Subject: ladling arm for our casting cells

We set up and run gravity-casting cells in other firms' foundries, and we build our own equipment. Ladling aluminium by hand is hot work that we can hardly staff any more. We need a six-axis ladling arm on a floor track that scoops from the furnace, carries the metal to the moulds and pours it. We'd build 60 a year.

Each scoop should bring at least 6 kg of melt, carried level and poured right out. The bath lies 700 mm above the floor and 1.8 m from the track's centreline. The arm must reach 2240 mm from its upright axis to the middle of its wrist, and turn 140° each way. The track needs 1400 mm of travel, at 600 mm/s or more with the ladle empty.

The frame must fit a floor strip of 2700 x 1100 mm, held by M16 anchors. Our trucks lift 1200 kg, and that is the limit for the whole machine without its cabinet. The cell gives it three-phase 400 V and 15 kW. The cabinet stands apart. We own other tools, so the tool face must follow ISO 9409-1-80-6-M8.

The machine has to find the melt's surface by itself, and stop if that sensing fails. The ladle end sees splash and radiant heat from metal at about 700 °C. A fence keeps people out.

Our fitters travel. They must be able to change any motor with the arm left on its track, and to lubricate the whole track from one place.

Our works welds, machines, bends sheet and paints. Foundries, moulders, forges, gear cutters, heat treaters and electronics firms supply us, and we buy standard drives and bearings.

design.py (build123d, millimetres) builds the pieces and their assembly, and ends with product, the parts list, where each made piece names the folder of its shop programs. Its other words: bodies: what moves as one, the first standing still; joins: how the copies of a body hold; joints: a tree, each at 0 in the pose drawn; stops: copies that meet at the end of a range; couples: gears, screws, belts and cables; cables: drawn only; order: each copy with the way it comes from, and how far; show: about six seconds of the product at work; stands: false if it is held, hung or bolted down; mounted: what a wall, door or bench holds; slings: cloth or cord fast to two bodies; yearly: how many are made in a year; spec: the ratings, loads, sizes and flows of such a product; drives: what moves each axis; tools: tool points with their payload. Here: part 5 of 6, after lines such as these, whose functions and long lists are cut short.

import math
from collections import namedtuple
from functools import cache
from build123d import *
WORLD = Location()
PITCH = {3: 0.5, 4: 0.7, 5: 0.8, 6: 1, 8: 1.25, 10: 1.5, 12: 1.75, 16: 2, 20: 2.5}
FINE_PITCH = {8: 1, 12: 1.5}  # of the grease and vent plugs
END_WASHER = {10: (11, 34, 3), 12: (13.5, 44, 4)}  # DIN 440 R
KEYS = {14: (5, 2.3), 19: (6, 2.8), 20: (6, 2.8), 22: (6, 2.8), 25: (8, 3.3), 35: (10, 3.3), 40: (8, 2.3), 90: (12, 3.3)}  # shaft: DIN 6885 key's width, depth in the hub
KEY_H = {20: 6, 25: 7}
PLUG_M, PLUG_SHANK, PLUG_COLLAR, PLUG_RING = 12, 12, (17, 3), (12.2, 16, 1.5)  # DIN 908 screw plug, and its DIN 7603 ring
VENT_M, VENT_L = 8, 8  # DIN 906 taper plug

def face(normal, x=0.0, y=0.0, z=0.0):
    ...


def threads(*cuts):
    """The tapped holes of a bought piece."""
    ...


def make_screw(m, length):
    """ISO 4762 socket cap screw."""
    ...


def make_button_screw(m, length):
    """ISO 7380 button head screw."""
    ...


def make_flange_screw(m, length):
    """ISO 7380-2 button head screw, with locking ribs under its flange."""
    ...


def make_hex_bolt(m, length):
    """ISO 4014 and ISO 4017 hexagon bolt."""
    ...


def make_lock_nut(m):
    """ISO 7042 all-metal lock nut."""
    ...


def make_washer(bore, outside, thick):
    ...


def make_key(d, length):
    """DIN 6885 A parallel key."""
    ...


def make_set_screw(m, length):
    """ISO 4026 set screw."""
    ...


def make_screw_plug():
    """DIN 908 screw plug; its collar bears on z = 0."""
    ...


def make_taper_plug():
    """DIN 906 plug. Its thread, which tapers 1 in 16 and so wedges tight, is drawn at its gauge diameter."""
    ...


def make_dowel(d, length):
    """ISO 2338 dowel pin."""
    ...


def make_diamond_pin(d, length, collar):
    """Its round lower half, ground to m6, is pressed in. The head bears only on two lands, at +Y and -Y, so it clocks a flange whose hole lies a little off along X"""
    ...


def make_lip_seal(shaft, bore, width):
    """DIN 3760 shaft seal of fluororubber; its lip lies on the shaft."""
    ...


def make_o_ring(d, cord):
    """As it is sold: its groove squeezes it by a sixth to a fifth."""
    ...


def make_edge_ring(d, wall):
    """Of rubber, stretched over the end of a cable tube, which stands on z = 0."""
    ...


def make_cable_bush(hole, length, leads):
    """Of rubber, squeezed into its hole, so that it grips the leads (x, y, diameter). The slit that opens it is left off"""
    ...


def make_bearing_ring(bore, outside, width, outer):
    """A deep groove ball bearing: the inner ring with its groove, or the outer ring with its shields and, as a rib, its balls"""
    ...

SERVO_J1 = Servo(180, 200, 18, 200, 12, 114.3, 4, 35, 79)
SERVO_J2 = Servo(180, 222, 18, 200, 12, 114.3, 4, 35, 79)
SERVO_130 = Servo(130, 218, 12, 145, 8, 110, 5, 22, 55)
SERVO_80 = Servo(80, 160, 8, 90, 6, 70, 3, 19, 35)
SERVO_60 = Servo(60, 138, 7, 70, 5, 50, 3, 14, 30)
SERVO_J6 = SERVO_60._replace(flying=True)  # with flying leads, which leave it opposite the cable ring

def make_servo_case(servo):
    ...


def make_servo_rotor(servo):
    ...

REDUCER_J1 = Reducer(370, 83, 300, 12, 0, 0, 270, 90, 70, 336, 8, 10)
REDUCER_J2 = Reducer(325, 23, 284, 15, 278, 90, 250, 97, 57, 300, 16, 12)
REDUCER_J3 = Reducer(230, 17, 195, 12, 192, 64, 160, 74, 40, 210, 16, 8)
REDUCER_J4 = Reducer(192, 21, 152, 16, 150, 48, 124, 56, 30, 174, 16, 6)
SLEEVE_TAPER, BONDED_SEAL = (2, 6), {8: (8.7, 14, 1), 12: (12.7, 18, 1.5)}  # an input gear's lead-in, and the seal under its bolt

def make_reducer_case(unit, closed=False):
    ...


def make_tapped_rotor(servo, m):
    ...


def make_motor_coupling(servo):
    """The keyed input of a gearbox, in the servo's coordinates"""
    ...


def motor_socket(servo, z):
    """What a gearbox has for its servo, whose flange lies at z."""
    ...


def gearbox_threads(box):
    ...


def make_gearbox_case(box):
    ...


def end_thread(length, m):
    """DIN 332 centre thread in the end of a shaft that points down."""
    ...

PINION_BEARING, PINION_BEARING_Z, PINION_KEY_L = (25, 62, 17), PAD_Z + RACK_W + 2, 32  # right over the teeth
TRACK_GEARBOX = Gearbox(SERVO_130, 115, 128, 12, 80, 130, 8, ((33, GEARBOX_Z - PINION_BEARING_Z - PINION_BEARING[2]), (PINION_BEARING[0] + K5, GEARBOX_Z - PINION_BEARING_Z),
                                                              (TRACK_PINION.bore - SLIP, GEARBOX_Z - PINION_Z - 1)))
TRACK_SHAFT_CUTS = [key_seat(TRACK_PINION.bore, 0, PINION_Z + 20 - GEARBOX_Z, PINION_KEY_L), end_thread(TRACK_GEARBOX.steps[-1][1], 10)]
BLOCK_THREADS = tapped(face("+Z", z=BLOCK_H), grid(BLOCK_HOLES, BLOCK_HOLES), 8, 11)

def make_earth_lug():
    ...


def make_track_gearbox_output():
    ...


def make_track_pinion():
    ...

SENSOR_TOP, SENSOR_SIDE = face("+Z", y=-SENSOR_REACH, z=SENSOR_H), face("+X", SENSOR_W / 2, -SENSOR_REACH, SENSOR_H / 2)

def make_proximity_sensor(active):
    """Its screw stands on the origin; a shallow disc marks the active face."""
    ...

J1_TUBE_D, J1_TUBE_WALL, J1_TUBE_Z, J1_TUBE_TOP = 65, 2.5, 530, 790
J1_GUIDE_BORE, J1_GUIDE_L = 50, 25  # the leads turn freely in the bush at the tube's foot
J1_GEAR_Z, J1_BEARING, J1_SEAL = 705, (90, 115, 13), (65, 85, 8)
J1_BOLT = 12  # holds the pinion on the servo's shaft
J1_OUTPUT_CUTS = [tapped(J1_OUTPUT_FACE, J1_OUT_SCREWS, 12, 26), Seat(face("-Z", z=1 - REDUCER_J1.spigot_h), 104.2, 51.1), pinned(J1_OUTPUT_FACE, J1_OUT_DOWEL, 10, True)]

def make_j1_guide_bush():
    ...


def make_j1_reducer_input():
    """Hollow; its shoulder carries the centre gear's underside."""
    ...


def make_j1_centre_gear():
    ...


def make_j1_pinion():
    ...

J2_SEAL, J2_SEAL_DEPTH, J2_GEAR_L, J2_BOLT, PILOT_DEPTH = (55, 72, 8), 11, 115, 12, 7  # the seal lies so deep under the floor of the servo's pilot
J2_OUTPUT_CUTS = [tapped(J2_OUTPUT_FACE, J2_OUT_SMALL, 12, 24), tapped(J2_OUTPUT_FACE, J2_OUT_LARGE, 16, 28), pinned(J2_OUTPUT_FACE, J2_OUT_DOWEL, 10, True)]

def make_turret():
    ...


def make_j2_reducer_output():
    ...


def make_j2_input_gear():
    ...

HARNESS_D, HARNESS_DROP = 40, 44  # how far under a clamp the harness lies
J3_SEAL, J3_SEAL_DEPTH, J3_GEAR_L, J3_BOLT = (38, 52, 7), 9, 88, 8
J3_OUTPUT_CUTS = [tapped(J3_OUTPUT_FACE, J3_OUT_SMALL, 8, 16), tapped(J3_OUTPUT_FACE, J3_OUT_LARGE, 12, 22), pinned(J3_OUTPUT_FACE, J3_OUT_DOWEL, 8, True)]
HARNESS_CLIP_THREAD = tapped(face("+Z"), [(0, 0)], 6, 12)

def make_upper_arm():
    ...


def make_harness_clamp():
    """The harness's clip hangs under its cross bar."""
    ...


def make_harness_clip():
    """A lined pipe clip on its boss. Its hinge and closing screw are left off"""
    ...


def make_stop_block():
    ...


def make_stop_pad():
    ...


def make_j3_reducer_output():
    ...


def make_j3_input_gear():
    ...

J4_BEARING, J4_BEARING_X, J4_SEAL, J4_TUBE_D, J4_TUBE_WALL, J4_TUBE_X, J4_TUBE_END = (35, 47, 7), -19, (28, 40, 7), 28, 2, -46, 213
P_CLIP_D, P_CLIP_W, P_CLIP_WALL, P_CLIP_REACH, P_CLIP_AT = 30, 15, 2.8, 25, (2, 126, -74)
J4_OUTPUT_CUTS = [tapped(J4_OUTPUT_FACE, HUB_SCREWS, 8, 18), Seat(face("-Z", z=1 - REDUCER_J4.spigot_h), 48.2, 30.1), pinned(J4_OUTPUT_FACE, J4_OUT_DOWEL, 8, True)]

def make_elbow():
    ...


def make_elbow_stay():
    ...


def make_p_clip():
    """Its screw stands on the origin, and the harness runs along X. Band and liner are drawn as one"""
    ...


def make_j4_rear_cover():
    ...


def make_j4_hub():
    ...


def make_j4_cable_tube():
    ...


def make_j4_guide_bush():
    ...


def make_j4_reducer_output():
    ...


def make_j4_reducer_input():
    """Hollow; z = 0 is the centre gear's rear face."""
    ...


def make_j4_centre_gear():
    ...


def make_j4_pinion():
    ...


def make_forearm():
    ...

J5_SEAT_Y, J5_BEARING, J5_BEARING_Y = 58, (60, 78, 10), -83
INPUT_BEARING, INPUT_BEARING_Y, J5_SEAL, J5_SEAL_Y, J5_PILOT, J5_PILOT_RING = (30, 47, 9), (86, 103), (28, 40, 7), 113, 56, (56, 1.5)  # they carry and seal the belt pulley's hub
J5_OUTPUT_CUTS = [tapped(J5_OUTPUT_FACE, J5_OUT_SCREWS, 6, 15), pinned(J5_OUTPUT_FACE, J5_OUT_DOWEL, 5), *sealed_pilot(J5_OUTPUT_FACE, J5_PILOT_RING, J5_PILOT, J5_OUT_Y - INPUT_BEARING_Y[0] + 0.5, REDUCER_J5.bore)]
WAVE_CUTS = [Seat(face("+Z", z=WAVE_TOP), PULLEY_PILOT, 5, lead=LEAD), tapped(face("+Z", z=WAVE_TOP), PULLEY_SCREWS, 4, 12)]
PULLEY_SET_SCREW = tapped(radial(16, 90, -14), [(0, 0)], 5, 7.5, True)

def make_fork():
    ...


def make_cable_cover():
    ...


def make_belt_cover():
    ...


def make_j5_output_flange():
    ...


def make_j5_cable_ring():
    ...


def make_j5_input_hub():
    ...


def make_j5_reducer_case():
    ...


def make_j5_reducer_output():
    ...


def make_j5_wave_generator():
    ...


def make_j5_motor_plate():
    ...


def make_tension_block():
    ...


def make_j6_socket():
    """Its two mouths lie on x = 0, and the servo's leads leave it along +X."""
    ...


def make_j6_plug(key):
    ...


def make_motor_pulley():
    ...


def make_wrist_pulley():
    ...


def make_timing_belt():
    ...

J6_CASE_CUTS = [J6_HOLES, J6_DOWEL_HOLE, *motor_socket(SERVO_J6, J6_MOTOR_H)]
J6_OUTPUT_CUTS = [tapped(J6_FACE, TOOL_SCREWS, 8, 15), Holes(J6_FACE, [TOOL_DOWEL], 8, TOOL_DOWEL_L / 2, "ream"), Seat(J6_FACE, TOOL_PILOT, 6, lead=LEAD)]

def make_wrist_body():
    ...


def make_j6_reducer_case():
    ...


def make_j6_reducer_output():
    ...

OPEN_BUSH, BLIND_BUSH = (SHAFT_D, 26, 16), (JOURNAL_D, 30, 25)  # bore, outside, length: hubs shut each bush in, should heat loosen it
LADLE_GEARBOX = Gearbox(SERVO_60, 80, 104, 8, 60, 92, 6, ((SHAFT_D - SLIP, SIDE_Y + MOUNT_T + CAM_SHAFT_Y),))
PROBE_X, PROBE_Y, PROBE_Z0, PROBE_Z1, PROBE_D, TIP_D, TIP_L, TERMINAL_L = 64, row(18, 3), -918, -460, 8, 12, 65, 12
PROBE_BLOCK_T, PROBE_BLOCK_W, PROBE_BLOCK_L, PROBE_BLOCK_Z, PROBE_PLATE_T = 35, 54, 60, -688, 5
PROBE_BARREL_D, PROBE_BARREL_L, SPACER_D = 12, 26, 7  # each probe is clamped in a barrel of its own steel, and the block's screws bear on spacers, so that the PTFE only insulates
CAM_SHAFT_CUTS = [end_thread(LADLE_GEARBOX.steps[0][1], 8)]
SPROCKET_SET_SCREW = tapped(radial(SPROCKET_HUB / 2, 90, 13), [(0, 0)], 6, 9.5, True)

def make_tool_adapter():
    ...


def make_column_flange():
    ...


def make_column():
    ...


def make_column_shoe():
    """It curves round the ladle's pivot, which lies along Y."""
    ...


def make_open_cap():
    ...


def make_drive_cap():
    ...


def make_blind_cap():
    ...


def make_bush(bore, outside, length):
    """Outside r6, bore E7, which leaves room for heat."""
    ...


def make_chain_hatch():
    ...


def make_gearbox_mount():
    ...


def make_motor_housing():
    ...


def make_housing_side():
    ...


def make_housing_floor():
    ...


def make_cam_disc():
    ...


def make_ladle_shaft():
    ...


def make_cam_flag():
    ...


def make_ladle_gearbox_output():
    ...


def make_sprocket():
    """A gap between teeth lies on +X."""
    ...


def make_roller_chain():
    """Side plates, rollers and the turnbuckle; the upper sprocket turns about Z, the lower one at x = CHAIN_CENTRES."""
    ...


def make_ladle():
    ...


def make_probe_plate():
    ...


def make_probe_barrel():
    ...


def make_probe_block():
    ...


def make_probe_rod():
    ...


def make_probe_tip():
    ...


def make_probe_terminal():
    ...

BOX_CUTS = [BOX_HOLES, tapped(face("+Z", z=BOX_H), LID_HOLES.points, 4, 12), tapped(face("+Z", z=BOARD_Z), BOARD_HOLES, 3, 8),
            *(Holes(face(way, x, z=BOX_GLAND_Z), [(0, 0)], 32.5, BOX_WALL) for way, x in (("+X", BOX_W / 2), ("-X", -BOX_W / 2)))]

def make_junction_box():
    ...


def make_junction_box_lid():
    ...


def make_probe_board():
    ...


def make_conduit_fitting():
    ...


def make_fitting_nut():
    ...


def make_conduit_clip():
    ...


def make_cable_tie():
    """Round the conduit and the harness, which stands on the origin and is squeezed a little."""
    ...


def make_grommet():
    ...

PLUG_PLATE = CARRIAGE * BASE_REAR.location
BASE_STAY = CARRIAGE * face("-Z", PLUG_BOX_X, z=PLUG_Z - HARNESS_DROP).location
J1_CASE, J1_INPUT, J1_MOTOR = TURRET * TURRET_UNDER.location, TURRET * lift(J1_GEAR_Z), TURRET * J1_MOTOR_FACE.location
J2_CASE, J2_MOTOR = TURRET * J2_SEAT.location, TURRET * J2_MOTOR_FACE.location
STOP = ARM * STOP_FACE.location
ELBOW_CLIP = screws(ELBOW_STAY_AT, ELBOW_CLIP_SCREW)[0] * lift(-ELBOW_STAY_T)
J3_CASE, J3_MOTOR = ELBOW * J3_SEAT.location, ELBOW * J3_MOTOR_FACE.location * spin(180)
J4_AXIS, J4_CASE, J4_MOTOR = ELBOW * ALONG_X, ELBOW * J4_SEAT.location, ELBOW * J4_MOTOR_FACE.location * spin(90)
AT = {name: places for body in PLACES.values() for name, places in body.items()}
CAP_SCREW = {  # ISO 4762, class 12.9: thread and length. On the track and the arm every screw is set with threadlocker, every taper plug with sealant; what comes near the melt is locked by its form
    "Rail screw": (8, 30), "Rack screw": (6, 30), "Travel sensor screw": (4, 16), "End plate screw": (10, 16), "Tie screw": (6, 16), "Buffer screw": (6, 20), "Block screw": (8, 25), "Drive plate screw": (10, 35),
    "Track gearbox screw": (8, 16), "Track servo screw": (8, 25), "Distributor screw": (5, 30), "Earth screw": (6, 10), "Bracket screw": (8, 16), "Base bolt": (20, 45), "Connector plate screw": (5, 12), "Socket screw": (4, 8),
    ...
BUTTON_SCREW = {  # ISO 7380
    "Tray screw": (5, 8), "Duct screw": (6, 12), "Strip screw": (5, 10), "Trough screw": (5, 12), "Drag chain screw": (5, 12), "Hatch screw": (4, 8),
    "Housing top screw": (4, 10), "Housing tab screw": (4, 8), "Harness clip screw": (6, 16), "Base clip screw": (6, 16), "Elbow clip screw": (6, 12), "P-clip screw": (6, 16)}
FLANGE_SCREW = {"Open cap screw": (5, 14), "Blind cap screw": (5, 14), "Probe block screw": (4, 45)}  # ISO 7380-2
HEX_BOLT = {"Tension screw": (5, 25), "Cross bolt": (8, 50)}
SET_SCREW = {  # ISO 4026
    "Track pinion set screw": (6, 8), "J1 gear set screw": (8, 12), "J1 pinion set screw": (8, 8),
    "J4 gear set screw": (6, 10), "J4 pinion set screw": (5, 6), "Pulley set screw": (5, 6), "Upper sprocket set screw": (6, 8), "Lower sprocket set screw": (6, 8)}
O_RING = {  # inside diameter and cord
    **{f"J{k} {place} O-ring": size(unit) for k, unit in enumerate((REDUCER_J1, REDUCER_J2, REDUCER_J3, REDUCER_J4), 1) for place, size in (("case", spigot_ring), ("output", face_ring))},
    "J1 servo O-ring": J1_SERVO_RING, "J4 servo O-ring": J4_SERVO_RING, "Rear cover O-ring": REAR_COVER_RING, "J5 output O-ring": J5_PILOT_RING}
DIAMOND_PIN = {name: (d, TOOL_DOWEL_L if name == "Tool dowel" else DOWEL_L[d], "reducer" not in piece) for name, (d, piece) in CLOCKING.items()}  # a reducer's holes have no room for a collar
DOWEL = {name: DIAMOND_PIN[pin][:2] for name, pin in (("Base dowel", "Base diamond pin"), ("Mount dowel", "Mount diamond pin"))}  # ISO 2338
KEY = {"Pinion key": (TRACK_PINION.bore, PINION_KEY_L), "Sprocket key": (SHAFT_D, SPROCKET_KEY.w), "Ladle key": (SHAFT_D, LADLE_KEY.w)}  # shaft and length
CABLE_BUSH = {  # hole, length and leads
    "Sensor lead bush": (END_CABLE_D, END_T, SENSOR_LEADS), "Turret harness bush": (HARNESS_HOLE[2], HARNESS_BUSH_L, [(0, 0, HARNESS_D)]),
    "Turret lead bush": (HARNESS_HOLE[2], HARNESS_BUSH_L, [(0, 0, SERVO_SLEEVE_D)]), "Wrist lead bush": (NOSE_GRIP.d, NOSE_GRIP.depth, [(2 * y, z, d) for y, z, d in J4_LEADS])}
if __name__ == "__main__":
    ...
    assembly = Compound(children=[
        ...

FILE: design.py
        *[at * make_track_gearbox_output() for at in AT["Track gearbox output"]],  # Track gearbox output
        *[at * make_bearing_ring(*PINION_BEARING, False) for at in AT["Pinion bearing inner ring"]],  # Pinion bearing inner ring
        *[at * make_key(*KEY["Pinion key"]) for at in AT["Pinion key"]],  # Pinion key
        *[at * make_track_pinion() for at in AT["Track pinion"]],  # Track pinion
        *[at * make_set_screw(*SET_SCREW["Track pinion set screw"]) for at in AT["Track pinion set screw"]],  # Track pinion set screw
        *[at * make_washer(*END_WASHER[10]) for at in AT["Track pinion washer"]],  # Track pinion washer
        *[at * make_screw(*CAP_SCREW["Track pinion end screw"]) for at in AT["Track pinion end screw"]],  # Track pinion end screw
        *[at * make_servo_rotor(SERVO_130) for at in AT["Track servo rotor"]],  # Track servo rotor
        *[at * make_motor_coupling(SERVO_130) for at in AT["Track gearbox input"]],  # Track gearbox input
        *[at * make_turret() for at in AT["Turret"]],  # Turret
        *[at * make_washer(*PLUG_RING) for at in AT["Turret plug ring"]],  # Turret plug ring
        *[at * make_screw_plug() for at in AT["Turret grease plug"]],  # Turret grease plug
        *[at * make_taper_plug() for at in AT["Turret vent plug"]],  # Turret vent plug
        *[at * make_screw_plug() for at in AT["J2 grease plug"]],  # J2 grease plug
        *[at * make_reducer_case(REDUCER_J1) for at in AT["J1 reducer case"]],  # J1 reducer case
        *[at * make_screw(*CAP_SCREW["J1 case screw"]) for at in AT["J1 case screw"]],  # J1 case screw
        *[at * make_diamond_pin(*DIAMOND_PIN["J1 case dowel"]) for at in AT["J1 case dowel"]],  # J1 case dowel

        *[at * make_bearing_ring(*J1_BEARING, True) for at in AT["J1 bearing outer ring"]],  # J1 bearing outer ring
        *[at * make_lip_seal(*J1_SEAL) for at in AT["J1 seal"]],  # J1 seal
        *[at * make_j1_guide_bush() for at in AT["J1 guide bush"]],  # J1 guide bush
        *[at * make_cable_bush(*CABLE_BUSH["Turret harness bush"]) for at in AT["Turret harness bush"]],  # Turret harness bush
        *[at * make_cable_bush(*CABLE_BUSH["Turret lead bush"]) for at in AT["Turret lead bush"]],  # Turret lead bush
        *[at * make_servo_case(SERVO_J1) for at in AT["J1 servo case"]],  # J1 servo case
        *[at * make_screw(*CAP_SCREW["J1 servo screw"]) for at in AT["J1 servo screw"]],  # J1 servo screw
        *[at * make_reducer_case(REDUCER_J2) for at in AT["J2 reducer case"]],  # J2 reducer case
        *[at * make_screw(*CAP_SCREW["J2 case screw"]) for at in AT["J2 case screw"]],  # J2 case screw
        *[at * make_diamond_pin(*DIAMOND_PIN["J2 case dowel"]) for at in AT["J2 case dowel"]],  # J2 case dowel
        *[at * make_lip_seal(*J2_SEAL) for at in AT["J2 seal"]],  # J2 seal
        *[at * make_servo_case(SERVO_J2) for at in AT["J2 servo case"]],  # J2 servo case
        *[at * make_screw(*CAP_SCREW["J2 servo screw"]) for at in AT["J2 servo screw"]],  # J2 servo screw
        *[at * make_o_ring(*O_RING["J1 case O-ring"]) for at in AT["J1 case O-ring"]],  # J1 case O-ring
        *[at * make_o_ring(*O_RING["J2 case O-ring"]) for at in AT["J2 case O-ring"]],  # J2 case O-ring
        *[at * make_o_ring(*O_RING["J1 servo O-ring"]) for at in AT["J1 servo O-ring"]],  # J1 servo O-ring
        *[at * make_earth_lug() for at in AT["Turret earth lug"]],  # Turret earth lug
        *[at * make_screw(*CAP_SCREW["Turret earth screw"]) for at in AT["Turret earth screw"]],  # Turret earth screw
        *[at * make_j1_reducer_input() for at in AT["J1 reducer input"]],  # J1 reducer input
        *[at * make_j1_centre_gear() for at in AT["J1 centre gear"]],  # J1 centre gear
        *[at * make_set_screw(*SET_SCREW["J1 gear set screw"]) for at in AT["J1 gear set screw"]],  # J1 gear set screw
        *[at * make_bearing_ring(*J1_BEARING, False) for at in AT["J1 bearing inner ring"]],  # J1 bearing inner ring
        *[at * make_tapped_rotor(SERVO_J1, J1_BOLT) for at in AT["J1 servo rotor"]],  # J1 servo rotor
        *[at * make_j1_pinion() for at in AT["J1 pinion"]],  # J1 pinion
        *[at * make_set_screw(*SET_SCREW["J1 pinion set screw"]) for at in AT["J1 pinion set screw"]],  # J1 pinion set screw
        *[at * make_washer(*END_WASHER[J1_BOLT]) for at in AT["J1 pinion washer"]],  # J1 pinion washer
        *[at * make_screw(*CAP_SCREW["J1 pinion end screw"]) for at in AT["J1 pinion end screw"]],  # J1 pinion end screw
        *[at * make_tapped_rotor(SERVO_J2, J2_BOLT) for at in AT["J2 servo rotor"]],  # J2 servo rotor
        *[at * make_j2_input_gear() for at in AT["J2 input gear"]],  # J2 input gear
        *[at * make_washer(*BONDED_SEAL[J2_BOLT]) for at in AT["J2 bolt seal"]],  # J2 bolt seal
        *[at * make_screw(*CAP_SCREW["J2 gear bolt"]) for at in AT["J2 gear bolt"]],  # J2 gear bolt
        *[at * make_upper_arm() for at in AT["Upper arm"]],  # Upper arm
        *[at * make_j2_reducer_output() for at in AT["J2 reducer output"]],  # J2 reducer output
        *[at * make_diamond_pin(*DIAMOND_PIN["J2 output dowel"]) for at in AT["J2 output dowel"]],  # J2 output dowel
        *[at * make_screw(*CAP_SCREW["J2 arm screw"]) for at in AT["J2 arm screw"]],  # J2 arm screw
        *[at * make_screw(*CAP_SCREW["J2 arm bolt"]) for at in AT["J2 arm bolt"]],  # J2 arm bolt
        *[at * make_j3_reducer_output() for at in AT["J3 reducer output"]],  # J3 reducer output
        *[at * make_diamond_pin(*DIAMOND_PIN["J3 output dowel"]) for at in AT["J3 output dowel"]],  # J3 output dowel
        *[at * make_cable_tie() for at in AT["Cable tie"]],  # Cable tie
        *[at * make_screw(*CAP_SCREW["J3 arm screw"]) for at in AT["J3 arm screw"]],  # J3 arm screw
        *[at * make_screw(*CAP_SCREW["J3 arm bolt"]) for at in AT["J3 arm bolt"]],  # J3 arm bolt
        *[at * make_harness_clamp() for at in AT["Harness clamp"]],  # Harness clamp
        *[at * make_screw(*CAP_SCREW["Harness clamp screw"]) for at in AT["Harness clamp screw"]],  # Harness clamp screw
        *[at * make_harness_clip() for at in AT["Harness clip"]],  # Harness clip
        *[at * make_button_screw(*BUTTON_SCREW["Harness clip screw"]) for at in AT["Harness clip screw"]],  # Harness clip screw
        *[at * make_o_ring(*O_RING["J2 output O-ring"]) for at in AT["J2 output O-ring"]],  # J2 output O-ring
        *[at * make_o_ring(*O_RING["J3 output O-ring"]) for at in AT["J3 output O-ring"]],  # J3 output O-ring
        *[at * make_stop_block() for at in AT["Stop block"]],  # Stop block
        *[at * make_screw(*CAP_SCREW["Stop block screw"]) for at in AT["Stop block screw"]],  # Stop block screw
        *[at * make_stop_pad() for at in AT["Stop pad"]],  # Stop pad
        *[at * make_elbow() for at in AT["Elbow"]],  # Elbow
        *[at * make_washer(*PLUG_RING) for at in AT["Elbow plug ring"]],  # Elbow plug ring
        *[at * make_screw_plug() for at in AT["Elbow grease plug"]],  # Elbow grease plug
        *[at * make_elbow_stay() for at in AT["Elbow stay"]],  # Elbow stay
        *[at * make_screw(*CAP_SCREW["Elbow stay screw"]) for at in AT["Elbow stay screw"]],  # Elbow stay screw
        *[at * make_harness_clip() for at in AT["Elbow clip"]],  # Elbow clip
        *[at * make_button_screw(*BUTTON_SCREW["Elbow clip screw"]) for at in AT["Elbow clip screw"]],  # Elbow clip screw
        *[at * make_p_clip() for at in AT["P-clip"]],  # P-clip
        *[at * make_button_screw(*BUTTON_SCREW["P-clip screw"]) for at in AT["P-clip screw"]],  # P-clip screw
        *[at * make_reducer_case(REDUCER_J3) for at in AT["J3 reducer case"]],  # J3 reducer case
        *[at * make_screw(*CAP_SCREW["J3 case screw"]) for at in AT["J3 case screw"]],  # J3 case screw
        *[at * make_diamond_pin(*DIAMOND_PIN["J3 case dowel"]) for at in AT["J3 case dowel"]],  # J3 case dowel
        *[at * make_lip_seal(*J3_SEAL) for at in AT["J3 seal"]],  # J3 seal
        *[at * make_servo_case(SERVO_130) for at in AT["J3 servo case"]],  # J3 servo case
        *[at * make_screw(*CAP_SCREW["J3 servo screw"]) for at in AT["J3 servo screw"]],  # J3 servo screw
        *[at * make_reducer_case(REDUCER_J4) for at in AT["J4 reducer case"]],  # J4 reducer case
        *[at * make_screw(*CAP_SCREW["J4 case screw"]) for at in AT["J4 case screw"]],  # J4 case screw
        *[at * make_diamond_pin(*DIAMOND_PIN["J4 case dowel"]) for at in AT["J4 case dowel"]],  # J4 case dowel
        *[at * make_j4_rear_cover() for at in AT["J4 rear cover"]],  # J4 rear cover
        *[at * make_screw(*CAP_SCREW["Rear cover screw"]) for at in AT["Rear cover screw"]],  # Rear cover screw
        *[at * make_bearing_ring(*J4_BEARING, True) for at in AT["J4 bearing outer ring"]],  # J4 bearing outer ring
        *[at * make_lip_seal(*J4_SEAL) for at in AT["J4 seal"]],  # J4 seal
        *[at * make_j4_guide_bush() for at in AT["J4 guide bush"]],  # J4 guide bush
        *[at * make_servo_case(SERVO_80) for at in AT["J4 servo case"]],  # J4 servo case
        *[at * make_screw(*CAP_SCREW["J4 servo screw"]) for at in AT["J4 servo screw"]],  # J4 servo screw
        *[at * make_o_ring(*O_RING["J3 case O-ring"]) for at in AT["J3 case O-ring"]],  # J3 case O-ring
        *[at * make_o_ring(*O_RING["J4 case O-ring"]) for at in AT["J4 case O-ring"]],  # J4 case O-ring
        *[at * make_o_ring(*O_RING["J4 servo O-ring"]) for at in AT["J4 servo O-ring"]],  # J4 servo O-ring
        *[at * make_o_ring(*O_RING["Rear cover O-ring"]) for at in AT["Rear cover O-ring"]],  # Rear cover O-ring
        *[at * make_earth_lug() for at in AT["Elbow earth lug"]],  # Elbow earth lug
        *[at * make_screw(*CAP_SCREW["Elbow earth screw"]) for at in AT["Elbow earth screw"]],  # Elbow earth screw
        *[at * make_junction_box() for at in AT["Junction box"]],  # Junction box
        *[at * make_screw(*CAP_SCREW["Junction box screw"]) for at in AT["Junction box screw"]],  # Junction box screw
        *[at * make_junction_box_lid() for at in AT["Junction box lid"]],  # Junction box lid
        *[at * make_screw(*CAP_SCREW["Lid screw"]) for at in AT["Lid screw"]],  # Lid screw
        *[at * make_probe_board() for at in AT["Probe board"]],  # Probe board
        *[at * make_screw(*CAP_SCREW["Board screw"]) for at in AT["Board screw"]],  # Board screw
        *[at * make_conduit_fitting() for at in AT["Box conduit fitting"]],  # Box conduit fitting
        *[at * make_fitting_nut() for at in AT["Box fitting nut"]],  # Box fitting nut
        *[at * make_tapped_rotor(SERVO_130, J3_BOLT) for at in AT["J3 servo rotor"]],  # J3 servo rotor
        *[at * make_j3_input_gear() for at in AT["J3 input gear"]],  # J3 input gear
        *[at * make_washer(*BONDED_SEAL[J3_BOLT]) for at in AT["J3 bolt seal"]],  # J3 bolt seal
        *[at * make_screw(*CAP_SCREW["J3 gear bolt"]) for at in AT["J3 gear bolt"]],  # J3 gear bolt
        *[at * make_j4_reducer_input() for at in AT["J4 reducer input"]],  # J4 reducer input
        *[at * make_j4_centre_gear() for at in AT["J4 centre gear"]],  # J4 centre gear
        *[at * make_set_screw(*SET_SCREW["J4 gear set screw"]) for at in AT["J4 gear set screw"]],  # J4 gear set screw
        *[at * make_bearing_ring(*J4_BEARING, False) for at in AT["J4 bearing inner ring"]],  # J4 bearing inner ring
        *[at * make_servo_rotor(SERVO_80) for at in AT["J4 servo rotor"]],  # J4 servo rotor
        *[at * make_j4_pinion() for at in AT["J4 pinion"]],  # J4 pinion
        *[at * make_set_screw(*SET_SCREW["J4 pinion set screw"]) for at in AT["J4 pinion set screw"]],  # J4 pinion set screw
        *[at * make_j4_reducer_output() for at in AT["J4 reducer output"]],  # J4 reducer output
        *[at * make_j4_hub() for at in AT["J4 hub"]],  # J4 hub
        *[at * make_screw(*CAP_SCREW["Hub screw"]) for at in AT["Hub screw"]],  # Hub screw
        *[at * make_j4_cable_tube() for at in AT["J4 cable tube"]],  # J4 cable tube
        *[at * make_cable_bush(*CABLE_BUSH["Wrist lead bush"]) for at in AT["Wrist lead bush"]],  # Wrist lead bush
        *[at * make_edge_ring(J4_TUBE_D, J4_TUBE_WALL) for at in AT["J4 edge ring"]],  # J4 edge ring
        *[at * make_o_ring(*O_RING["J4 output O-ring"]) for at in AT["J4 output O-ring"]],  # J4 output O-ring
        *[at * make_diamond_pin(*DIAMOND_PIN["J4 output dowel"]) for at in AT["J4 output dowel"]],  # J4 output dowel
        *[at * make_diamond_pin(*DIAMOND_PIN["Forearm dowel"]) for at in AT["Forearm dowel"]],  # Forearm dowel
        *[at * make_diamond_pin(*DIAMOND_PIN["Fork dowel"]) for at in AT["Fork dowel"]],  # Fork dowel
        *[at * make_forearm() for at in AT["Forearm"]],  # Forearm
        *[at * make_screw(*CAP_SCREW["Forearm screw"]) for at in AT["Forearm screw"]],  # Forearm screw
        *[at * make_conduit_clip() for at in AT["Conduit clip"]],  # Conduit clip
        *[at * make_screw(*CAP_SCREW["Clip screw"]) for at in AT["Clip screw"]],  # Clip screw
        *[at * make_fork() for at in AT["Fork"]],  # Fork
        *[at * make_screw(*CAP_SCREW["Fork screw"]) for at in AT["Fork screw"]],  # Fork screw
        *[at * make_j5_reducer_output() for at in AT["J5 reducer output"]],  # J5 reducer output
        *[at * make_j5_output_flange() for at in AT["J5 output flange"]],  # J5 output flange
        *[at * make_screw(*CAP_SCREW["J5 output screw"]) for at in AT["J5 output screw"]],  # J5 output screw
        *[at * make_screw(*CAP_SCREW["J5 flange screw"]) for at in AT["J5 flange screw"]],  # J5 flange screw
        *[at * make_diamond_pin(*DIAMOND_PIN["J5 output dowel"]) for at in AT["J5 output dowel"]],  # J5 output dowel
        *[at * make_diamond_pin(*DIAMOND_PIN["J5 flange dowel"]) for at in AT["J5 flange dowel"]],  # J5 flange dowel
        *[at * make_o_ring(*O_RING["J5 output O-ring"]) for at in AT["J5 output O-ring"]],  # J5 output O-ring
        *[at * make_lip_seal(*J5_SEAL) for at in AT["J5 seal"]],  # J5 seal
        *[at * make_bearing_ring(*J5_BEARING, True) for at in AT["J5 bearing outer ring"]],  # J5 bearing outer ring
        *[at * make_bearing_ring(*INPUT_BEARING, True) for at in AT["Pulley bearing outer ring"]],  # Pulley bearing outer ring
        *[at * make_j6_socket() for at in AT["J6 socket"]],  # J6 socket
        *[at * make_j6_plug(1) for at in AT["J6 plug"]],  # J6 plug
        *[at * make_j6_plug(-1) for at in AT["J6 encoder plug"]],  # J6 encoder plug
        *[at * make_screw(*CAP_SCREW["J6 socket screw"]) for at in AT["J6 socket screw"]],  # J6 socket screw
        *[at * make_servo_case(SERVO_80) for at in AT["J5 servo case"]],  # J5 servo case
        *[at * make_screw(*CAP_SCREW["J5 servo screw"]) for at in AT["J5 servo screw"]],  # J5 servo screw
        *[at * make_j5_motor_plate() for at in AT["J5 motor plate"]],  # J5 motor plate
        *[at * make_screw(*CAP_SCREW["Motor plate screw"]) for at in AT["Motor plate screw"]],  # Motor plate screw
        *[at * make_tension_block() for at in AT["Tension block"]],  # Tension block
        *[at * make_screw(*CAP_SCREW["Tension block screw"]) for at in AT["Tension block screw"]],  # Tension block screw
        *[at * make_hex_bolt(*HEX_BOLT["Tension screw"]) for at in AT["Tension screw"]],  # Tension screw
        *[at * make_timing_belt() for at in AT["Timing belt"]],  # Timing belt
        *[at * make_cable_cover() for at in AT["Cable cover"]],  # Cable cover
        *[at * make_belt_cover() for at in AT["Belt cover"]],  # Belt cover
        *[at * make_screw(*CAP_SCREW["Cable cover screw"]) for at in AT["Cable cover screw"]],  # Cable cover screw
        *[at * make_screw(*CAP_SCREW["Belt cover screw"]) for at in AT["Belt cover screw"]],  # Belt cover screw
        *[at * make_servo_rotor(SERVO_80) for at in AT["J5 servo rotor"]],  # J5 servo rotor
        *[at * make_motor_pulley() for at in AT["Motor pulley"]],  # Motor pulley
        *[at * make_set_screw(*SET_SCREW["Pulley set screw"]) for at in AT["Pulley set screw"]],  # Pulley set screw
        *[at * make_j5_wave_generator() for at in AT["J5 wave generator"]],  # J5 wave generator
        *[at * make_j5_input_hub() for at in AT["J5 input hub"]],  # J5 input hub
        *[at * make_bearing_ring(*INPUT_BEARING, False) for at in AT["Pulley bearing inner ring"]],  # Pulley bearing inner ring
        *[at * make_wrist_pulley() for at in AT["Wrist pulley"]],  # Wrist pulley
        *[at * make_screw(*CAP_SCREW["Pulley screw"]) for at in AT["Pulley screw"]],  # Pulley screw
        *[at * make_wrist_body() for at in AT["Wrist body"]],  # Wrist body
        *[at * make_j5_reducer_case() for at in AT["J5 reducer case"]],  # J5 reducer case
        *[at * make_screw(*CAP_SCREW["J5 case screw"]) for at in AT["J5 case screw"]],  # J5 case screw
        *[at * make_diamond_pin(*DIAMOND_PIN["J5 case dowel"]) for at in AT["J5 case dowel"]],  # J5 case dowel
        *[at * make_j5_cable_ring() for at in AT["J5 cable ring"]],  # J5 cable ring
        *[at * make_screw(*CAP_SCREW["Cable ring screw"]) for at in AT["Cable ring screw"]],  # Cable ring screw
        *[at * make_bearing_ring(*J5_BEARING, False) for at in AT["J5 bearing inner ring"]],  # J5 bearing inner ring
        *[at * make_j6_reducer_case() for at in AT["J6 reducer case"]],  # J6 reducer case
        *[at * make_screw(*CAP_SCREW["J6 case screw"]) for at in AT["J6 case screw"]],  # J6 case screw
        *[at * make_diamond_pin(*DIAMOND_PIN["J6 case dowel"]) for at in AT["J6 case dowel"]],  # J6 case dowel
        *[at * make_servo_case(SERVO_J6) for at in AT["J6 servo case"]],  # J6 servo case
        *[at * make_screw(*CAP_SCREW["J6 servo screw"]) for at in AT["J6 servo screw"]],  # J6 servo screw
        *[at * make_servo_rotor(SERVO_J6) for at in AT["J6 servo rotor"]],  # J6 servo rotor
        *[at * make_motor_coupling(SERVO_J6) for at in AT["J6 wave generator"]],  # J6 wave generator
        *[at * make_j6_reducer_output() for at in AT["J6 reducer output"]],  # J6 reducer output
        *[at * make_diamond_pin(*DIAMOND_PIN["Tool dowel"]) for at in AT["Tool dowel"]],  # Tool dowel
        *[at * make_tool_adapter() for at in AT["Tool adapter"]],  # Tool adapter
        *[at * make_screw(*CAP_SCREW["Adapter screw"]) for at in AT["Adapter screw"]],  # Adapter screw
        *[at * make_column_flange() for at in AT["Column flange"]],  # Column flange
        *[at * make_screw(*CAP_SCREW["Column screw"]) for at in AT["Column screw"]],  # Column screw
        *[at * make_diamond_pin(*DIAMOND_PIN["Column dowel"]) for at in AT["Column dowel"]],  # Column dowel
        *[at * make_column() for at in AT["Column"]],  # Column
        *[at * make_column_shoe() for at in AT["Column shoe"]],  # Column shoe
        *[at * make_drive_cap() for at in AT["Drive cap"]],  # Drive cap
        *[at * make_bush(*OPEN_BUSH) for at in AT["Drive cap bush"]],  # Drive cap bush
        *[at * make_open_cap() for at in AT["Open cap"]],  # Open cap
        *[at * make_bush(*OPEN_BUSH) for at in AT["Open cap bush"]],  # Open cap bush
        *[at * make_flange_screw(*FLANGE_SCREW["Open cap screw"]) for at in AT["Open cap screw"]],  # Open cap screw
        *[at * make_blind_cap() for at in AT["Blind cap"]],  # Blind cap
        *[at * make_flange_screw(*FLANGE_SCREW["Blind cap screw"]) for at in AT["Blind cap screw"]],  # Blind cap screw
        *[at * make_bush(*BLIND_BUSH) for at in AT["Blind cap bush"]],  # Blind cap bush
        *[at * make_gearbox_mount() for at in AT["Gearbox mount"]],  # Gearbox mount
        *[at * make_screw(*CAP_SCREW["Mount screw"]) for at in AT["Mount screw"]],  # Mount screw
        *[at * make_dowel(*DOWEL["Mount dowel"]) for at in AT["Mount dowel"]],  # Mount dowel
        *[at * make_diamond_pin(*DIAMOND_PIN["Mount diamond pin"]) for at in AT["Mount diamond pin"]],  # Mount diamond pin
        *[at * make_gearbox_case(LADLE_GEARBOX) for at in AT["Ladle gearbox case"]],  # Ladle gearbox case
        *[at * make_screw(*CAP_SCREW["Ladle gearbox screw"]) for at in AT["Ladle gearbox screw"]],  # Ladle gearbox screw
        *[at * make_servo_case(SERVO_60) for at in AT["Ladle servo case"]],  # Ladle servo case
        *[at * make_screw(*CAP_SCREW["Ladle servo screw"]) for at in AT["Ladle servo screw"]],  # Ladle servo screw
        *[at * make_roller_chain() for at in AT["Roller chain"]],  # Roller chain
        *[at * make_chain_hatch() for at in AT["Chain hatch"]],  # Chain hatch
        *[at * make_button_screw(*BUTTON_SCREW["Hatch screw"]) for at in AT["Hatch screw"]],  # Hatch screw
        *[at * make_motor_housing() for at in AT["Motor housing"]],  # Motor housing
        *[at * make_housing_side() for at in AT["Housing side"]],  # Housing side
        *[at * make_housing_floor() for at in AT["Housing floor"]],  # Housing floor
        *[at * make_button_screw(*BUTTON_SCREW["Housing top screw"]) for at in AT["Housing top screw"]],  # Housing top screw
        *[at * make_button_screw(*BUTTON_SCREW["Housing tab screw"]) for at in AT["Housing tab screw"]],  # Housing tab screw
        *[at * make_conduit_fitting() for at in AT["Tool conduit fitting"]],  # Tool conduit fitting
        *[at * make_fitting_nut() for at in AT["Tool fitting nut"]],  # Tool fitting nut
        *[at * make_grommet() for at in AT["Grommet"]],  # Grommet
        *[at * make_proximity_sensor(SENSOR_TOP) for at in AT["Ladle sensor"]],  # Ladle sensor
        *[at * make_screw(*CAP_SCREW["Ladle sensor screw"]) for at in AT["Ladle sensor screw"]],  # Ladle sensor screw
        *[at * make_probe_plate() for at in AT["Probe plate"]],  # Probe plate
        *[at * make_probe_block() for at in AT["Probe block"]],  # Probe block
        *[at * make_probe_barrel() for at in AT["Probe barrel"]],  # Probe barrel
        *[at * make_washer(4.3, SPACER_D, PROBE_BLOCK_T) for at in AT["Probe spacer"]],  # Probe spacer
        *[at * make_flange_screw(*FLANGE_SCREW["Probe block screw"]) for at in AT["Probe block screw"]],  # Probe block screw
        *[at * make_probe_tip() for at in AT["Probe tip"]],  # Probe tip
        *[at * make_probe_rod() for at in AT["Probe rod"]],  # Probe rod
        *[at * make_probe_terminal() for at in AT["Probe terminal"]],  # Probe terminal
        *[at * make_screw(*CAP_SCREW["Probe clamp screw"]) for at in AT["Probe clamp screw"]],  # Probe clamp screw
        *[at * make_servo_rotor(SERVO_60) for at in AT["Ladle servo rotor"]],  # Ladle servo rotor
        *[at * make_motor_coupling(SERVO_60) for at in AT["Ladle gearbox input"]],  # Ladle gearbox input
        *[at * make_ladle_gearbox_output() for at in AT["Ladle gearbox output"]],  # Ladle gearbox output
        *[at * make_sprocket() for at in AT["Upper sprocket"]],  # Upper sprocket
        *[at * make_set_screw(*SET_SCREW["Upper sprocket set screw"]) for at in AT["Upper sprocket set screw"]],  # Upper sprocket set screw
        *[at * make_cam_disc() for at in AT["Cam disc"]],  # Cam disc
        *[at * make_screw(*CAP_SCREW["Cam screw"]) for at in AT["Cam screw"]],  # Cam screw
        *[at * make_cam_flag() for at in AT["Cam flag"]],  # Cam flag
        *[at * make_ladle_shaft() for at in AT["Ladle shaft"]],  # Ladle shaft
        *[at * make_key(*KEY["Sprocket key"]) for at in AT["Sprocket key"]],  # Sprocket key
        *[at * make_key(*KEY["Ladle key"]) for at in AT["Ladle key"]],  # Ladle key
        *[at * make_sprocket() for at in AT["Lower sprocket"]],  # Lower sprocket
        *[at * make_set_screw(*SET_SCREW["Lower sprocket set screw"]) for at in AT["Lower sprocket set screw"]],  # Lower sprocket set screw
        *[at * make_ladle() for at in AT["Ladle"]],  # Ladle
        *[at * make_hex_bolt(*HEX_BOLT["Cross bolt"]) for at in AT["Cross bolt"]],  # Cross bolt
        *[at * make_lock_nut(8) for at in AT["Cross bolt nut"]],  # Cross bolt nut
    ])

# ================================================================ product
YELLOW, BLUE, BLACK = "#f2b705 paint", "#2f62d0 paint", "black paint"
S235, S355, GALVANISED, STAINLESS, ALLOY = "mild steel S235", "structural steel S355", "galvanised steel DX51D", "stainless steel 304", "alloy steel 42CrMo4"
A356, IRON, DUCTILE = "aluminium A356", "cast iron", "ductile iron"


def copies(*names):
    return [name if name[-1].isdigit() and "-" in name else f"{name}-{k + 1}" for name in names for k in range(len(AT[name]) if name in AT else 1)]


def xyz(frame, *point):
    return [round(v, 3) for v in (frame * Pos(*point)).position] if point else xyz(frame, 0, 0, 0)


def along(frame, x=0, y=0, z=1):
    return [round(v, 6) for v in (frame * Pos(x, y, z)).position - frame.position]


def made(material, finish, *names):
    return {name: {"folder": name.lower().replace(" ", "_"), "material": material, "finish": finish} for name in names}


def bought(name, material, finish, grams, *cuts, **words):
    return {"bought": name, "material": material, "finish": finish, "grams": grams, **({"threads": threads(*cuts)} if threads(*cuts) else {}), **words}


def servo(axis, name, grams, finish=BLACK, *shaft_cuts):
    name = f"AC servo motor {name}, with shaft seal, 24 V brake, thermal protector and absolute encoder"
    return {f"{axis} servo case": bought(name, "aluminium", finish, 0.72 * grams), f"{axis} servo rotor": bought(name, "steel", "steel", 0.28 * grams, *shaft_cuts)}


def unit(name, finish, *parts):
    """The parts of one reducer: (piece, grams, tapped holes ...); its case comes first."""
    return {piece: bought(name, "steel", finish if "case" in piece or piece == "J6 reducer output" else "steel", grams, *cuts) for piece, grams, *cuts in parts}


def bearing(axis, name, grams):
    return {f"{axis} bearing {ring_} ring": bought(f"deep groove ball bearing {name}", "bearing steel 100Cr6", "steel", share * grams) for ring_, share in (("outer", 0.75), ("inner", 0.25))}


def seal(size, grams):
    return bought("shaft seal DIN 3760 {} x {} x {}, FKM".format(*size), "rubber FKM", "brown rubber", grams)


def stainless(name, grams, m, male, z0, z1):
    """A fastener that the melt's heat doesn't loosen."""
    return {**bought(f"{name}, A4", "stainless steel 316", "stainless steel", grams), "threads": [{"male": male, "d": m, "pitch": PITCH[m], "from": [0, 0, z0], "to": [0, 0, z1]}]}


def screw_plug(norm, m, finish, grams, z0, z1, **words):
    thread = {"male": True, "d": m, "pitch": FINE_PITCH[m], "from": [0, 0, z0], "to": [0, 0, z1], **words}
    return bought(f"{norm} M{m}x{FINE_PITCH[m]}, steel, hexagon socket {m // 2}", "steel", finish, grams, threads=[thread])


def fitting(place, finish):
    thread = lambda male, z0, z1: [{"male": male, "d": 32, "pitch": 1.5, "from": [0, 0, z0], "to": [0, 0, z1]}]
    return {f"{place} conduit fitting": {**bought("conduit fitting M32 for conduit 28", "PA6", finish, 24), "threads": thread(True, 0, -11)},
            f"{place} fitting nut": {**bought("lock nut M32 x 1.5", "PA6", finish, 4), "threads": thread(False, 0, 5)}}


PAINTED = ("J1 case screw", "J2 case screw", "J2 arm screw", "J2 arm bolt", "J3 arm screw", "J3 arm bolt", "Harness clamp screw", "Harness clip screw", "Stop block screw", "J3 case screw", "Forearm screw", "Fork screw",
           "Cable cover screw", "Belt cover screw", "J5 case screw", "J6 case screw", "Elbow stay screw")  # sprayed with the arm
BLACKENED = ("Base bolt", "J4 case screw", "Column screw", "Cam screw")
SCREW_FINISH = {**dict.fromkeys(PAINTED, YELLOW), **dict.fromkeys(BLACKENED, "blackened steel")}
PIECES = {
    **made(S235, BLUE, "Foot", "Beam", "Rail pad", "Cross tie", "Beam cap", "Gusset", "Chain trough"),
    **made(GALVANISED, "grey steel", "Tray", "Cover strip"), **made(S355, "grey steel", "End plate"), **made(S235, "grey steel", "Carriage plate"),
    **made(S235, "zinc steel", "Drive plate", "Chain bracket", "J5 motor plate", "Tension block"),
    **made(IRON, BLACK, "Base"), **made(DUCTILE, YELLOW, "Turret", "Upper arm"),
    **made(IRON, "#4a4744 cast iron", "Ladle"),  # it leaves the works bare: the foundry brushes on its boron nitride wash, and renews it each shift
    **made(A356, YELLOW, "Elbow", "Forearm", "Fork", "Wrist body", "Cable cover", "Belt cover"),
    **made("aluminium 6061-T6", YELLOW, "J4 hub", "J4 rear cover"), **made(S235, YELLOW, "Harness clamp", "Elbow stay", "Stop block"),
    **made(ALLOY, "steel", "Track pinion", "J1 centre gear", "J1 pinion", "J4 centre gear", "J4 pinion"),
    **made(ALLOY, "steel", "Ladle shaft"),  # quenched and tempered bar, 30 HRC as sold
    **made("hardened shaft steel", "steel", "J1 cable tube", "J4 cable tube"), **made("steel C45", "steel", "Bearing carrier", "J5 output flange", "J5 cable ring", "J5 input hub"),
    **made("phosphor bronze", "bronze", "J1 guide bush", "J4 guide bush"), **made(S235, "zinc steel", "Cam flag"),
    **made(S235, BLACK, "Connector plate", "Base stay", "Column", "Column flange", "Column shoe", "Probe plate"), **made("aluminium 6061-T6", BLACK, "Tool adapter", "Gearbox mount"),  # the column, with its flange, shoe and probe plate, has silicone paint for 600 degrees
    **made("steel C45", "blackened steel", "Drive cap", "Open cap", "Blind cap"),
    **made(STAINLESS, "stainless steel", "Chain hatch", "Motor housing", "Housing side", "Housing floor", "Cam disc", "Probe rod", "Probe tip", "Probe barrel"),
    **made("PTFE", "white plastic", "Probe block"), **made("FR4", "green", "Probe board"),
    "Rail": bought("profile rail size 30, 2440 long", "steel", "steel", 10960), "Guide block": bought("ball guide block size 30", "steel", "steel", 880, BLOCK_THREADS),
    "Rack": bought("ground spur rack module 2, 24 x 24, hardened", "steel C45", "blackened steel", 9900),
    "Wiring duct": bought("slotted wiring duct 32 x 30", "PVC", "white plastic", 670), "Buffer": bought("polyurethane buffer 96 x 38 x 23, with steel sleeves for its screws", "TPU", "#b8a23c plastic", 90),
    "Stop pad": bought("polyurethane stop pad 26 x 26 x 14", "TPU", "#b8a23c plastic", 11),
    "Drag chain": bought("drag chain 68 x 38 inside, 84 x 50 outside, bend radius 200, 22 links and two end brackets", "PA6", "black plastic", 2100),
    **{name: bought("split strain relief block 88 x 44 for seven leads", "PA6", "black plastic", 65) for name in ("Trough strain relief", "Bracket strain relief")},
    **{name: bought(f"slit rubber cable bush {d} x {length}, a strain relief", "rubber NBR", "black rubber", round(d * d * length / 1500)) for name, (d, length, _) in CABLE_BUSH.items()},
    "Oil distributor": bought("lubricant distributor with nipple and seven metering valves", "aluminium", "aluminium", 260),
    **{name: bought(f"inductive proximity sensor 24 V, flat, range 4, sensing from its {where}", "PBT", "black plastic", 15) for name, where in (("Travel sensor", "side"), ("Ladle sensor", "top"))},
    **{f"{use} {part}": bought(f"heavy-duty connector set 10B, keyed, {poles}, with locking lever and cable gland", "aluminium", BLACK, grams)
       for use, poles in (("Power", "690 V, 9 poles of 40 A and 12 of 10 A"), ("Signal", "250 V, 42 poles of 10 A")) for part, grams in (("socket", 220), ("plug", 260))},
    **{name: bought("twin connector set with two keyed plugs: 630 V, 4 poles of 10 A, and 50 V, 8 poles of 3 A", "PBT", "black plastic", grams) for name, grams in (("J6 socket", 9), ("J6 plug", 4), ("J6 encoder plug", 4))},
    **servo("Track", "130 mm, 400 V 2.5 kW 12 N m", 12500), **servo("J1", "180 mm, 400 V 3 kW 19 N m", 20000, BLACK, end_thread(SERVO_J1.shaft_l, J1_BOLT)),
    **servo("J2", "180 mm, 400 V 4.5 kW 28.6 N m", 24000, BLACK, end_thread(SERVO_J2.shaft_l, J2_BOLT)), **servo("J3", "130 mm, 400 V 2.5 kW 12 N m", 12500, BLACK, end_thread(SERVO_130.shaft_l, J3_BOLT)),
    **servo("J4", "80 mm, 400 V 1 kW 3.2 N m", 3900, "grey paint"), **servo("J5", "80 mm, 400 V 1 kW 3.2 N m", 3900, "grey paint"),
    **servo("J6", "60 mm, 400 V 0.4 kW 1.27 N m", 1700), **servo("Ladle", "60 mm, 400 V 0.4 kW 1.27 N m", 1700),

    **unit("planetary gearbox 115, 10:1, with a long shaft for an outboard bearing", "aluminium", ("Track gearbox case", 5200, gearbox_threads(TRACK_GEARBOX), *motor_socket(SERVO_130, TRACK_GEARBOX.height)), ("Track gearbox output", 1200, *TRACK_SHAFT_CUTS), ("Track gearbox input", 450)),
    **unit("hollow cycloidal reducer 370, 2000 N m, 41:1", YELLOW, ("J1 reducer case", 27000), ("J1 reducer output", 26000, *J1_OUTPUT_CUTS), ("J1 reducer input", 4800)),
    **unit("cycloidal reducer size 320E, 3100 N m, 171:1", YELLOW, ("J2 reducer case", 13000), ("J2 reducer output", 31000, *J2_OUTPUT_CUTS), ("J2 input gear", 1100)),
    **unit("cycloidal reducer 230, 1500 N m, 150:1", YELLOW, ("J3 reducer case", 5600), ("J3 reducer output", 10400, *J3_OUTPUT_CUTS), ("J3 input gear", 400)),
    **unit("hollow cycloidal reducer 192, 270 N m, 32:1", YELLOW, ("J4 reducer case", 3300), ("J4 reducer output", 4600, *J4_OUTPUT_CUTS), ("J4 reducer input", 1100)),
    **unit("strain wave reducer size 40, high torque, with crossed roller bearing and blind rear cover, 345 N m, 100:1", YELLOW, ("J5 reducer case", 2600), ("J5 reducer output", 2000, *J5_OUTPUT_CUTS), ("J5 wave generator", 400, *WAVE_CUTS)),
    **unit("strain wave reducer size 32 with crossed roller bearing for 313 N m of tilt, 80:1, output turned to 100", YELLOW, ("J6 reducer case", 1450, *J6_CASE_CUTS), ("J6 reducer output", 1260, *J6_OUTPUT_CUTS), ("J6 wave generator", 110)),
    **unit("planetary gearbox 80, 100:1, long shaft", "aluminium", ("Ladle gearbox case", 1900, gearbox_threads(LADLE_GEARBOX), *motor_socket(SERVO_60, LADLE_GEARBOX.height)),
           ("Ladle gearbox output", 650, *CAM_SHAFT_CUTS), ("Ladle gearbox input", 110)),
    **bearing("J1", "61818-2RS", 280), **bearing("J4", "61807-2RS", 30), **bearing("J5", "61812-2RS", 105), **bearing("Pinion", "6305", 230), **bearing("Pulley", "61906", 48),
    "J1 seal": seal(J1_SEAL, 30), "J2 seal": seal(J2_SEAL, 20), "J3 seal": seal(J3_SEAL, 10), "J4 seal": seal(J4_SEAL, 7), "J5 seal": seal(J5_SEAL, 7),
    **{name: screw_plug("screw plug DIN908", PLUG_M, YELLOW, 13.4, -1.5 * FINE_PITCH[PLUG_M], -PLUG_SHANK) for name in ("Turret grease plug", "J2 grease plug", "Elbow grease plug")},
    "Turret vent plug": screw_plug("taper screw plug DIN906", VENT_M, "zinc steel", 2.5, 0, -VENT_L, taper="1:16"),
    **{name: bought("sealing ring DIN 7603 A {} x {} x {}".format(*PLUG_RING), "copper", "copper", 1.1) for name in ("Turret plug ring", "Elbow plug ring")},
    **{name: bought("bonded seal {} x {} x {}, steel with a nitrile lip".format(*BONDED_SEAL[m]), "steel", "zinc steel", round(m * m / 120, 1)) for name, m in (("J2 bolt seal", J2_BOLT), ("J3 bolt seal", J3_BOLT))},
    "Timing belt": bought("timing belt HTD 5M, 15 wide, endless, 525 long, 105 teeth", "rubber", "black rubber", 27, flexible=True),
    "Motor pulley": bought("timing pulley HTD 5M, 24 teeth, 15 mm belt, bore 19, keyway", "aluminium 6061", "aluminium", 50, PULLEY_SET_SCREW),
    "Wrist pulley": bought("timing pulley HTD 5M, 30 teeth, 15 mm belt, bore 12, four holes", "aluminium 6061", "aluminium", 66),
    "Roller chain": bought("roller chain 08B-1, simplex, 93 pitches, closed by an M6 turnbuckle with lock nuts, with a dry graphite lubricant", "steel", "grey steel", 890),
    **{name: bought("sprocket 08B-1, 13 teeth, bore 20, keyway 6", "steel C45", "steel", 190, SPROCKET_SET_SCREW) for name in ("Upper sprocket", "Lower sprocket")},
    **{name: bought("bronze bush with graphite plugs {} x {} x {}".format(*size), "phosphor bronze", "bronze", 2 * size[2]) for name, size in (("Drive cap bush", OPEN_BUSH), ("Open cap bush", OPEN_BUSH), ("Blind cap bush", BLIND_BUSH))},
    **{name: bought(f"parallel key DIN 6885 A {KEYS[d][0]} x {KEY_H[d]} x {length}", "steel C45", "steel", round(KEYS[d][0] * KEY_H[d] * length / 135)) for name, (d, length) in KEY.items()},
    "Track pinion washer": bought("washer DIN 440 R for M10", "steel", "zinc steel", 19), "J1 pinion washer": bought("washer DIN 440 R for M12", "steel", "zinc steel", 43),
    **{name: stainless(f"ribbed flange button screw ISO 7380-2 M{m} x {length}", 4, m, True, 0, -length) for name, (m, length) in FLANGE_SCREW.items()},
    "Cross bolt": stainless("hexagon bolt ISO 4014 M8 x 50", 25, 8, True, -28, -50), "Cross bolt nut": stainless("all-metal lock nut ISO 7042 M8", 7, 8, False, 0, 8),
    "Tension screw": {"bought": "ISO4017 M{}x{}".format(*HEX_BOLT["Tension screw"])}, "Probe spacer": bought(f"spacer sleeve 4.3 x {SPACER_D} x {PROBE_BLOCK_T}", STAINLESS, "stainless steel", 7),
    **{name: bought("toothed ring terminal M6 for 6 mm2", "copper", "steel", 3) for name in ("Frame earth lug", "Earth lug", "Turret earth lug", "Elbow earth lug")},
    "Probe terminal": bought(f"nickel crimp terminal for {PROBE_D} mm rod and two wires", "nickel silver", "steel", 5), "Cable tie": bought("cable tie 7.6 x 300", "PA6", "light grey plastic", 3),
    **{name: bought(f"rubber edge ring for tube {d}", "rubber NBR", "black rubber", d / 10) for name, d in (("J1 edge ring", J1_TUBE_D), ("J4 edge ring", J4_TUBE_D))},
    **{name: bought(f"O-ring {d} x {cord}, FKM", "rubber FKM", "brown rubber", round(0.0046 * (d + cord) * cord ** 2, 1)) for name, (d, cord) in O_RING.items()},
    **{name: bought(f"rubber-lined pipe clip {HARNESS_D} with M6 boss", "steel", "zinc steel", 70, HARNESS_CLIP_THREAD) for name in ("Harness clip", "Base clip", "Elbow clip")},
    "P-clip": bought(f"rubber-lined P-clip DIN 3016, {P_CLIP_D} x {P_CLIP_W}", "steel", "zinc steel", 21),
    "Base harness bush": bought(f"slit rubber guide bush with flange, bore {J1_GUIDE_BORE}", "rubber NBR", "black rubber", 40),
    "Junction box": bought("junction box 180 x 135 x 135, IP65", "ABS", "#c9ccc6 plastic", 380, *BOX_CUTS), "Junction box lid": bought("lid of junction box 180 x 135, with gasket", "ABS", "#c9ccc6 plastic", 130),
    **fitting("Box", "light grey plastic"), **fitting("Tool", "black plastic"), "Conduit clip": bought("conduit clip 28", "PA6", "white plastic", 18), "Grommet": bought("rubber grommet 15 x 20", "silicone", "black rubber", 2),
    **{name: {"bought": f"{norm} M{m}x{length}", **({"finish": SCREW_FINISH[name]} if name in SCREW_FINISH else {})} for norm, sizes in (("ISO4762", CAP_SCREW), ("ISO7380", BUTTON_SCREW), ("ISO4026", SET_SCREW))
       for name, (m, length) in sizes.items()},
    **{name: bought(f"diamond locating pin {d} x {length}, hardened and ground" + ", with collar" * collar, "steel", "steel", round(0.005 * d * d * length, 1)) for name, (d, length, collar) in DIAMOND_PIN.items()},
    **{name: {"bought": f"ISO2338 {d}x{length}"} for name, (d, length) in DOWEL.items()}}


def joined(how, name, other):
    """Each copy to the nearest copy of the other piece."""
    nearest = lambda at: min(range(len(AT[other])), key=lambda k: (AT[other][k].position - at.position).length)
    return [[copy, copies(other)[nearest(at)], how] for copy, at in zip(copies(name), AT[name])]


def hinge(name, on, moves, frame, *travel):
    return {"name": name, "type": "hinge", "on": on, "moves": moves, "at": xyz(frame), "axis": along(frame), **({"range": [round(v, 1) for v in travel]} if travel else {})}


def follows(joint, drive, ratio, follower, driver, **words):
    return {"follows": joint, "drive": drive, "ratio": ratio, "between": copies(follower, driver), **words}


def drive(joint, axis, rated, peak, speed):
    return {"joint": joint, "by": copies(f"{axis} servo case", f"{axis} servo rotor"), "rated": rated, "peak": peak, "speed": speed, "brake": True}


def put(frame, way, travel, *names):
    """The copies come from that side of the frame."""
    return {"put": [c for name in names for c in ([name] if name[0] == "@" else copies(name))], "from": along(frame, *face(way).z_dir), "travel": travel}


def fit(*names, travel=None):
    """Screws, dowels and the like go in along their own axes; those that point one way share a step."""
    steps = []
    for name in names:
        size = {**CAP_SCREW, **BUTTON_SCREW, **FLANGE_SCREW, **HEX_BOLT, **SET_SCREW, **DOWEL, **DIAMOND_PIN}.get(name)
        for copy, at in zip(copies(name), AT[name]):
            step = {"put": [], "from": along(at), "travel": travel or size[1] + 2 * size[0]}
            step = next((s for s in steps if s["from"] == step["from"] and s["put"][0].startswith(name)), None) or steps.append(step) or step
            step["put"].append(copy)
    return steps


def sidle(name, back, aside):
    """Screws that come in from the side before they go down their holes; aside gives that way from a screw's place."""
    return [{"put": [copy], "path": [along(at, z=back), [round(v, 3) for v in aside(at)]]} for copy, at in zip(copies(name), AT[name])]


def outward(frame):
    return lambda at: along(frame, *(Vector(*tuple((frame.inverse() * at).position)[:2]).normalized() * 80))


def group(name, first, *steps):
    return {"group": name, "steps": [{"put": copies(*first)}, *steps]}


def stretched(name):
    """An O-ring is pulled open over its spigot."""
    return {"put": copies(name), "in_place": "opened"}


def reducer_group(axis, frame):
    return group(f"{axis} reducer", (f"{axis} reducer case", f"{axis} reducer output"), stretched(f"{axis} case O-ring"), put(frame, "+Z", 10, f"{axis} output O-ring"),
                 *fit(f"{axis} case dowel", f"{axis} output dowel"))


def servo_group(axis, frame, wheel, *more):
    return group(f"{axis} drive", (f"{axis} servo case", f"{axis} servo rotor"), put(frame, "-Z", 90, wheel), *more)


ORDER = [
    {"put": copies("Foot")}, put(WORLD, "+Z", 50, "Beam"), put(WORLD, "+Z", 240, "Cross tie"), put(WORLD, "+Z", 40, "Rail pad"),
    put(WORLD, "-Y", 30, "Beam cap-1", "Beam cap-4"), put(WORLD, "+Y", 30, "Beam cap-2", "Beam cap-3"), put(WORLD, "+Z", 240, "Gusset"), put(WORLD, "-X", 60, "Chain trough"),
    put(WORLD, "+Z", 120, "Tray"), *fit("Tray screw"), put(WORLD, "+Z", 40, "Rail", "Rack", "Wiring duct", "Travel sensor"), *fit("Rail screw", "Rack screw", "Travel sensor screw"), *fit("Duct screw", travel=50),
    put(WORLD, "-Y", 1220, "Guide block"), put(WORLD, "+Z", 30, "Carriage plate"), *fit("Block screw"),
    group("track drive", ("Track gearbox case", "Track gearbox output", "Track gearbox input"), put(WORLD, "-Z", 110, "Drive plate"), *fit("Track gearbox screw"),
          put(WORLD, "-Z", 90, "Bearing carrier"), *fit("Carrier screw"), put(WORLD, "-Z", 60, "Pinion bearing outer ring", "Pinion bearing inner ring"), *fit("Pinion key", travel=10), put(WORLD, "-Z", 50, "Track pinion"),
          *fit("Track pinion washer", travel=10), *fit("Track pinion end screw", "Track pinion set screw"), put(WORLD, "+Z", 70, "Track servo case", "Track servo rotor"), *fit("Track servo screw")),
    put(WORLD, "+Z", 110, "@track drive"), *fit("Drive plate screw"), put(WORLD, "+Z", 30, "Oil distributor"), *fit("Distributor screw"),
    *fit("End plate", travel=30), *fit("End plate screw", "Tie screw"), *fit("Sensor lead bush", "Buffer", travel=30), *fit("Buffer screw"), put(WORLD, "+X", 50, "Cover strip-1"), put(WORLD, "-X", 50, "Cover strip-2"), *fit("Strip screw"),
    put(WORLD, "+Z", 30, "Chain bracket"), *fit("Bracket screw"), {"put": copies("Drag chain"), "in_place": "opened"}, *fit("Trough screw", "Drag chain screw", travel=60),
    *fit("Trough strain relief", "Bracket strain relief", travel=50), *fit("Trough relief screw", "Bracket relief screw"), *fit("Frame earth lug", "Earth lug", travel=20), *fit("Frame earth screw", "Earth screw", "Base dowel", "Base diamond pin"),
    group("turret", ("Turret",), put(WORLD, "-Z", 150, "J1 seal"), put(WORLD, "-Z", 150, "J1 guide bush")),
    group("connector plate", ("Connector plate",), put(PLUG_PLATE, "-Z", 20, "Base stay"), put(BASE_STAY, "-Z", 20, "Base clip"), *fit("Base clip screw")),
    group("pedestal", ("J1 reducer case", "J1 reducer output", "J1 reducer input"), stretched("J1 case O-ring"), put(J1_CASE, "+Z", 10, "J1 output O-ring"), put(WORLD, "+Z", 70, "J1 centre gear"), *fit("J1 gear set screw"),
          put(WORLD, "+Z", 30, "J1 bearing outer ring", "J1 bearing inner ring"), *fit("J1 case dowel", "J1 output dowel"), put(WORLD, "+Z", 140, "@turret"), *fit("J1 case screw"), put(WORLD, "-Z", 30, "Base"), *fit("J1 output screw"),
          put(WORLD, "+Z", 610, "J1 cable tube"), put(WORLD, "+Z", 360, "J1 edge ring"), put(WORLD, "-Z", 260, "Base harness bush"), *fit("Turret harness bush", "Turret lead bush", travel=150),
          *fit("Turret plug ring", "Turret grease plug", "J2 grease plug", travel=30),
          *fit("Turret vent plug", "Turret earth lug", "Turret earth screw", travel=360), *fit("J1 servo O-ring", travel=20),
          put(PLUG_PLATE, "+Z", 140, "@connector plate"), *fit("Connector plate screw"), put(PLUG_PLATE, "+Z", 30, "Power socket", "Power plug", "Signal socket", "Signal plug"), *fit("Socket screw")),
    put(WORLD, "+Z", 60, "@pedestal"), *fit("Base bolt"),
    servo_group("J1", J1_MOTOR, "J1 pinion", *fit("J1 pinion set screw"), *fit("J1 pinion washer", travel=10), *fit("J1 pinion end screw")), put(WORLD, "+Z", 200, "@J1 drive"), *fit("J1 servo screw"),
    reducer_group("J2", J2_CASE), put(J2_CASE, "+Z", 40, "@J2 reducer"), *fit("J2 case screw"), put(J2_MOTOR, "+Z", 30, "J2 seal"),
    servo_group("J2", J2_MOTOR, "J2 input gear", *fit("J2 bolt seal", travel=10), *fit("J2 gear bolt")), put(J2_MOTOR, "+Z", 145, "@J2 drive"), *fit("J2 servo screw"),
    group("upper arm", ("Upper arm",), put(STOP, "+Z", 20, "Stop block"), *fit("Stop block screw"), *fit("Stop pad", travel=20)),
    put(J2_CASE, "+Z", 40, "@upper arm"), *fit("J2 arm screw", "J2 arm bolt", travel=160),
    group("J4 reducer", ("J4 reducer case", "J4 reducer output", "J4 reducer input"), stretched("J4 case O-ring"), put(J4_CASE, "+Z", 10, "J4 output O-ring"), put(J4_AXIS, "-Z", 60, "J4 centre gear"), *fit("J4 gear set screw"),
          put(J4_AXIS, "-Z", 20, "J4 bearing outer ring", "J4 bearing inner ring"), *fit("J4 case dowel", "J4 output dowel")),
    group("J4 cover", ("J4 rear cover",), put(J4_AXIS, "+Z", 30, "J4 guide bush"), put(J4_AXIS, "-Z", 20, "J4 seal")),
    reducer_group("J3", J3_CASE), servo_group("J3", J3_MOTOR, "J3 input gear", *fit("J3 bolt seal", travel=10), *fit("J3 gear bolt")), servo_group("J4", J4_MOTOR, "J4 pinion", *fit("J4 pinion set screw")),
    group("elbow stay", ("Elbow clip",), put(ELBOW_CLIP, "+Z", 20, "Elbow stay"), *fit("Elbow clip screw")),
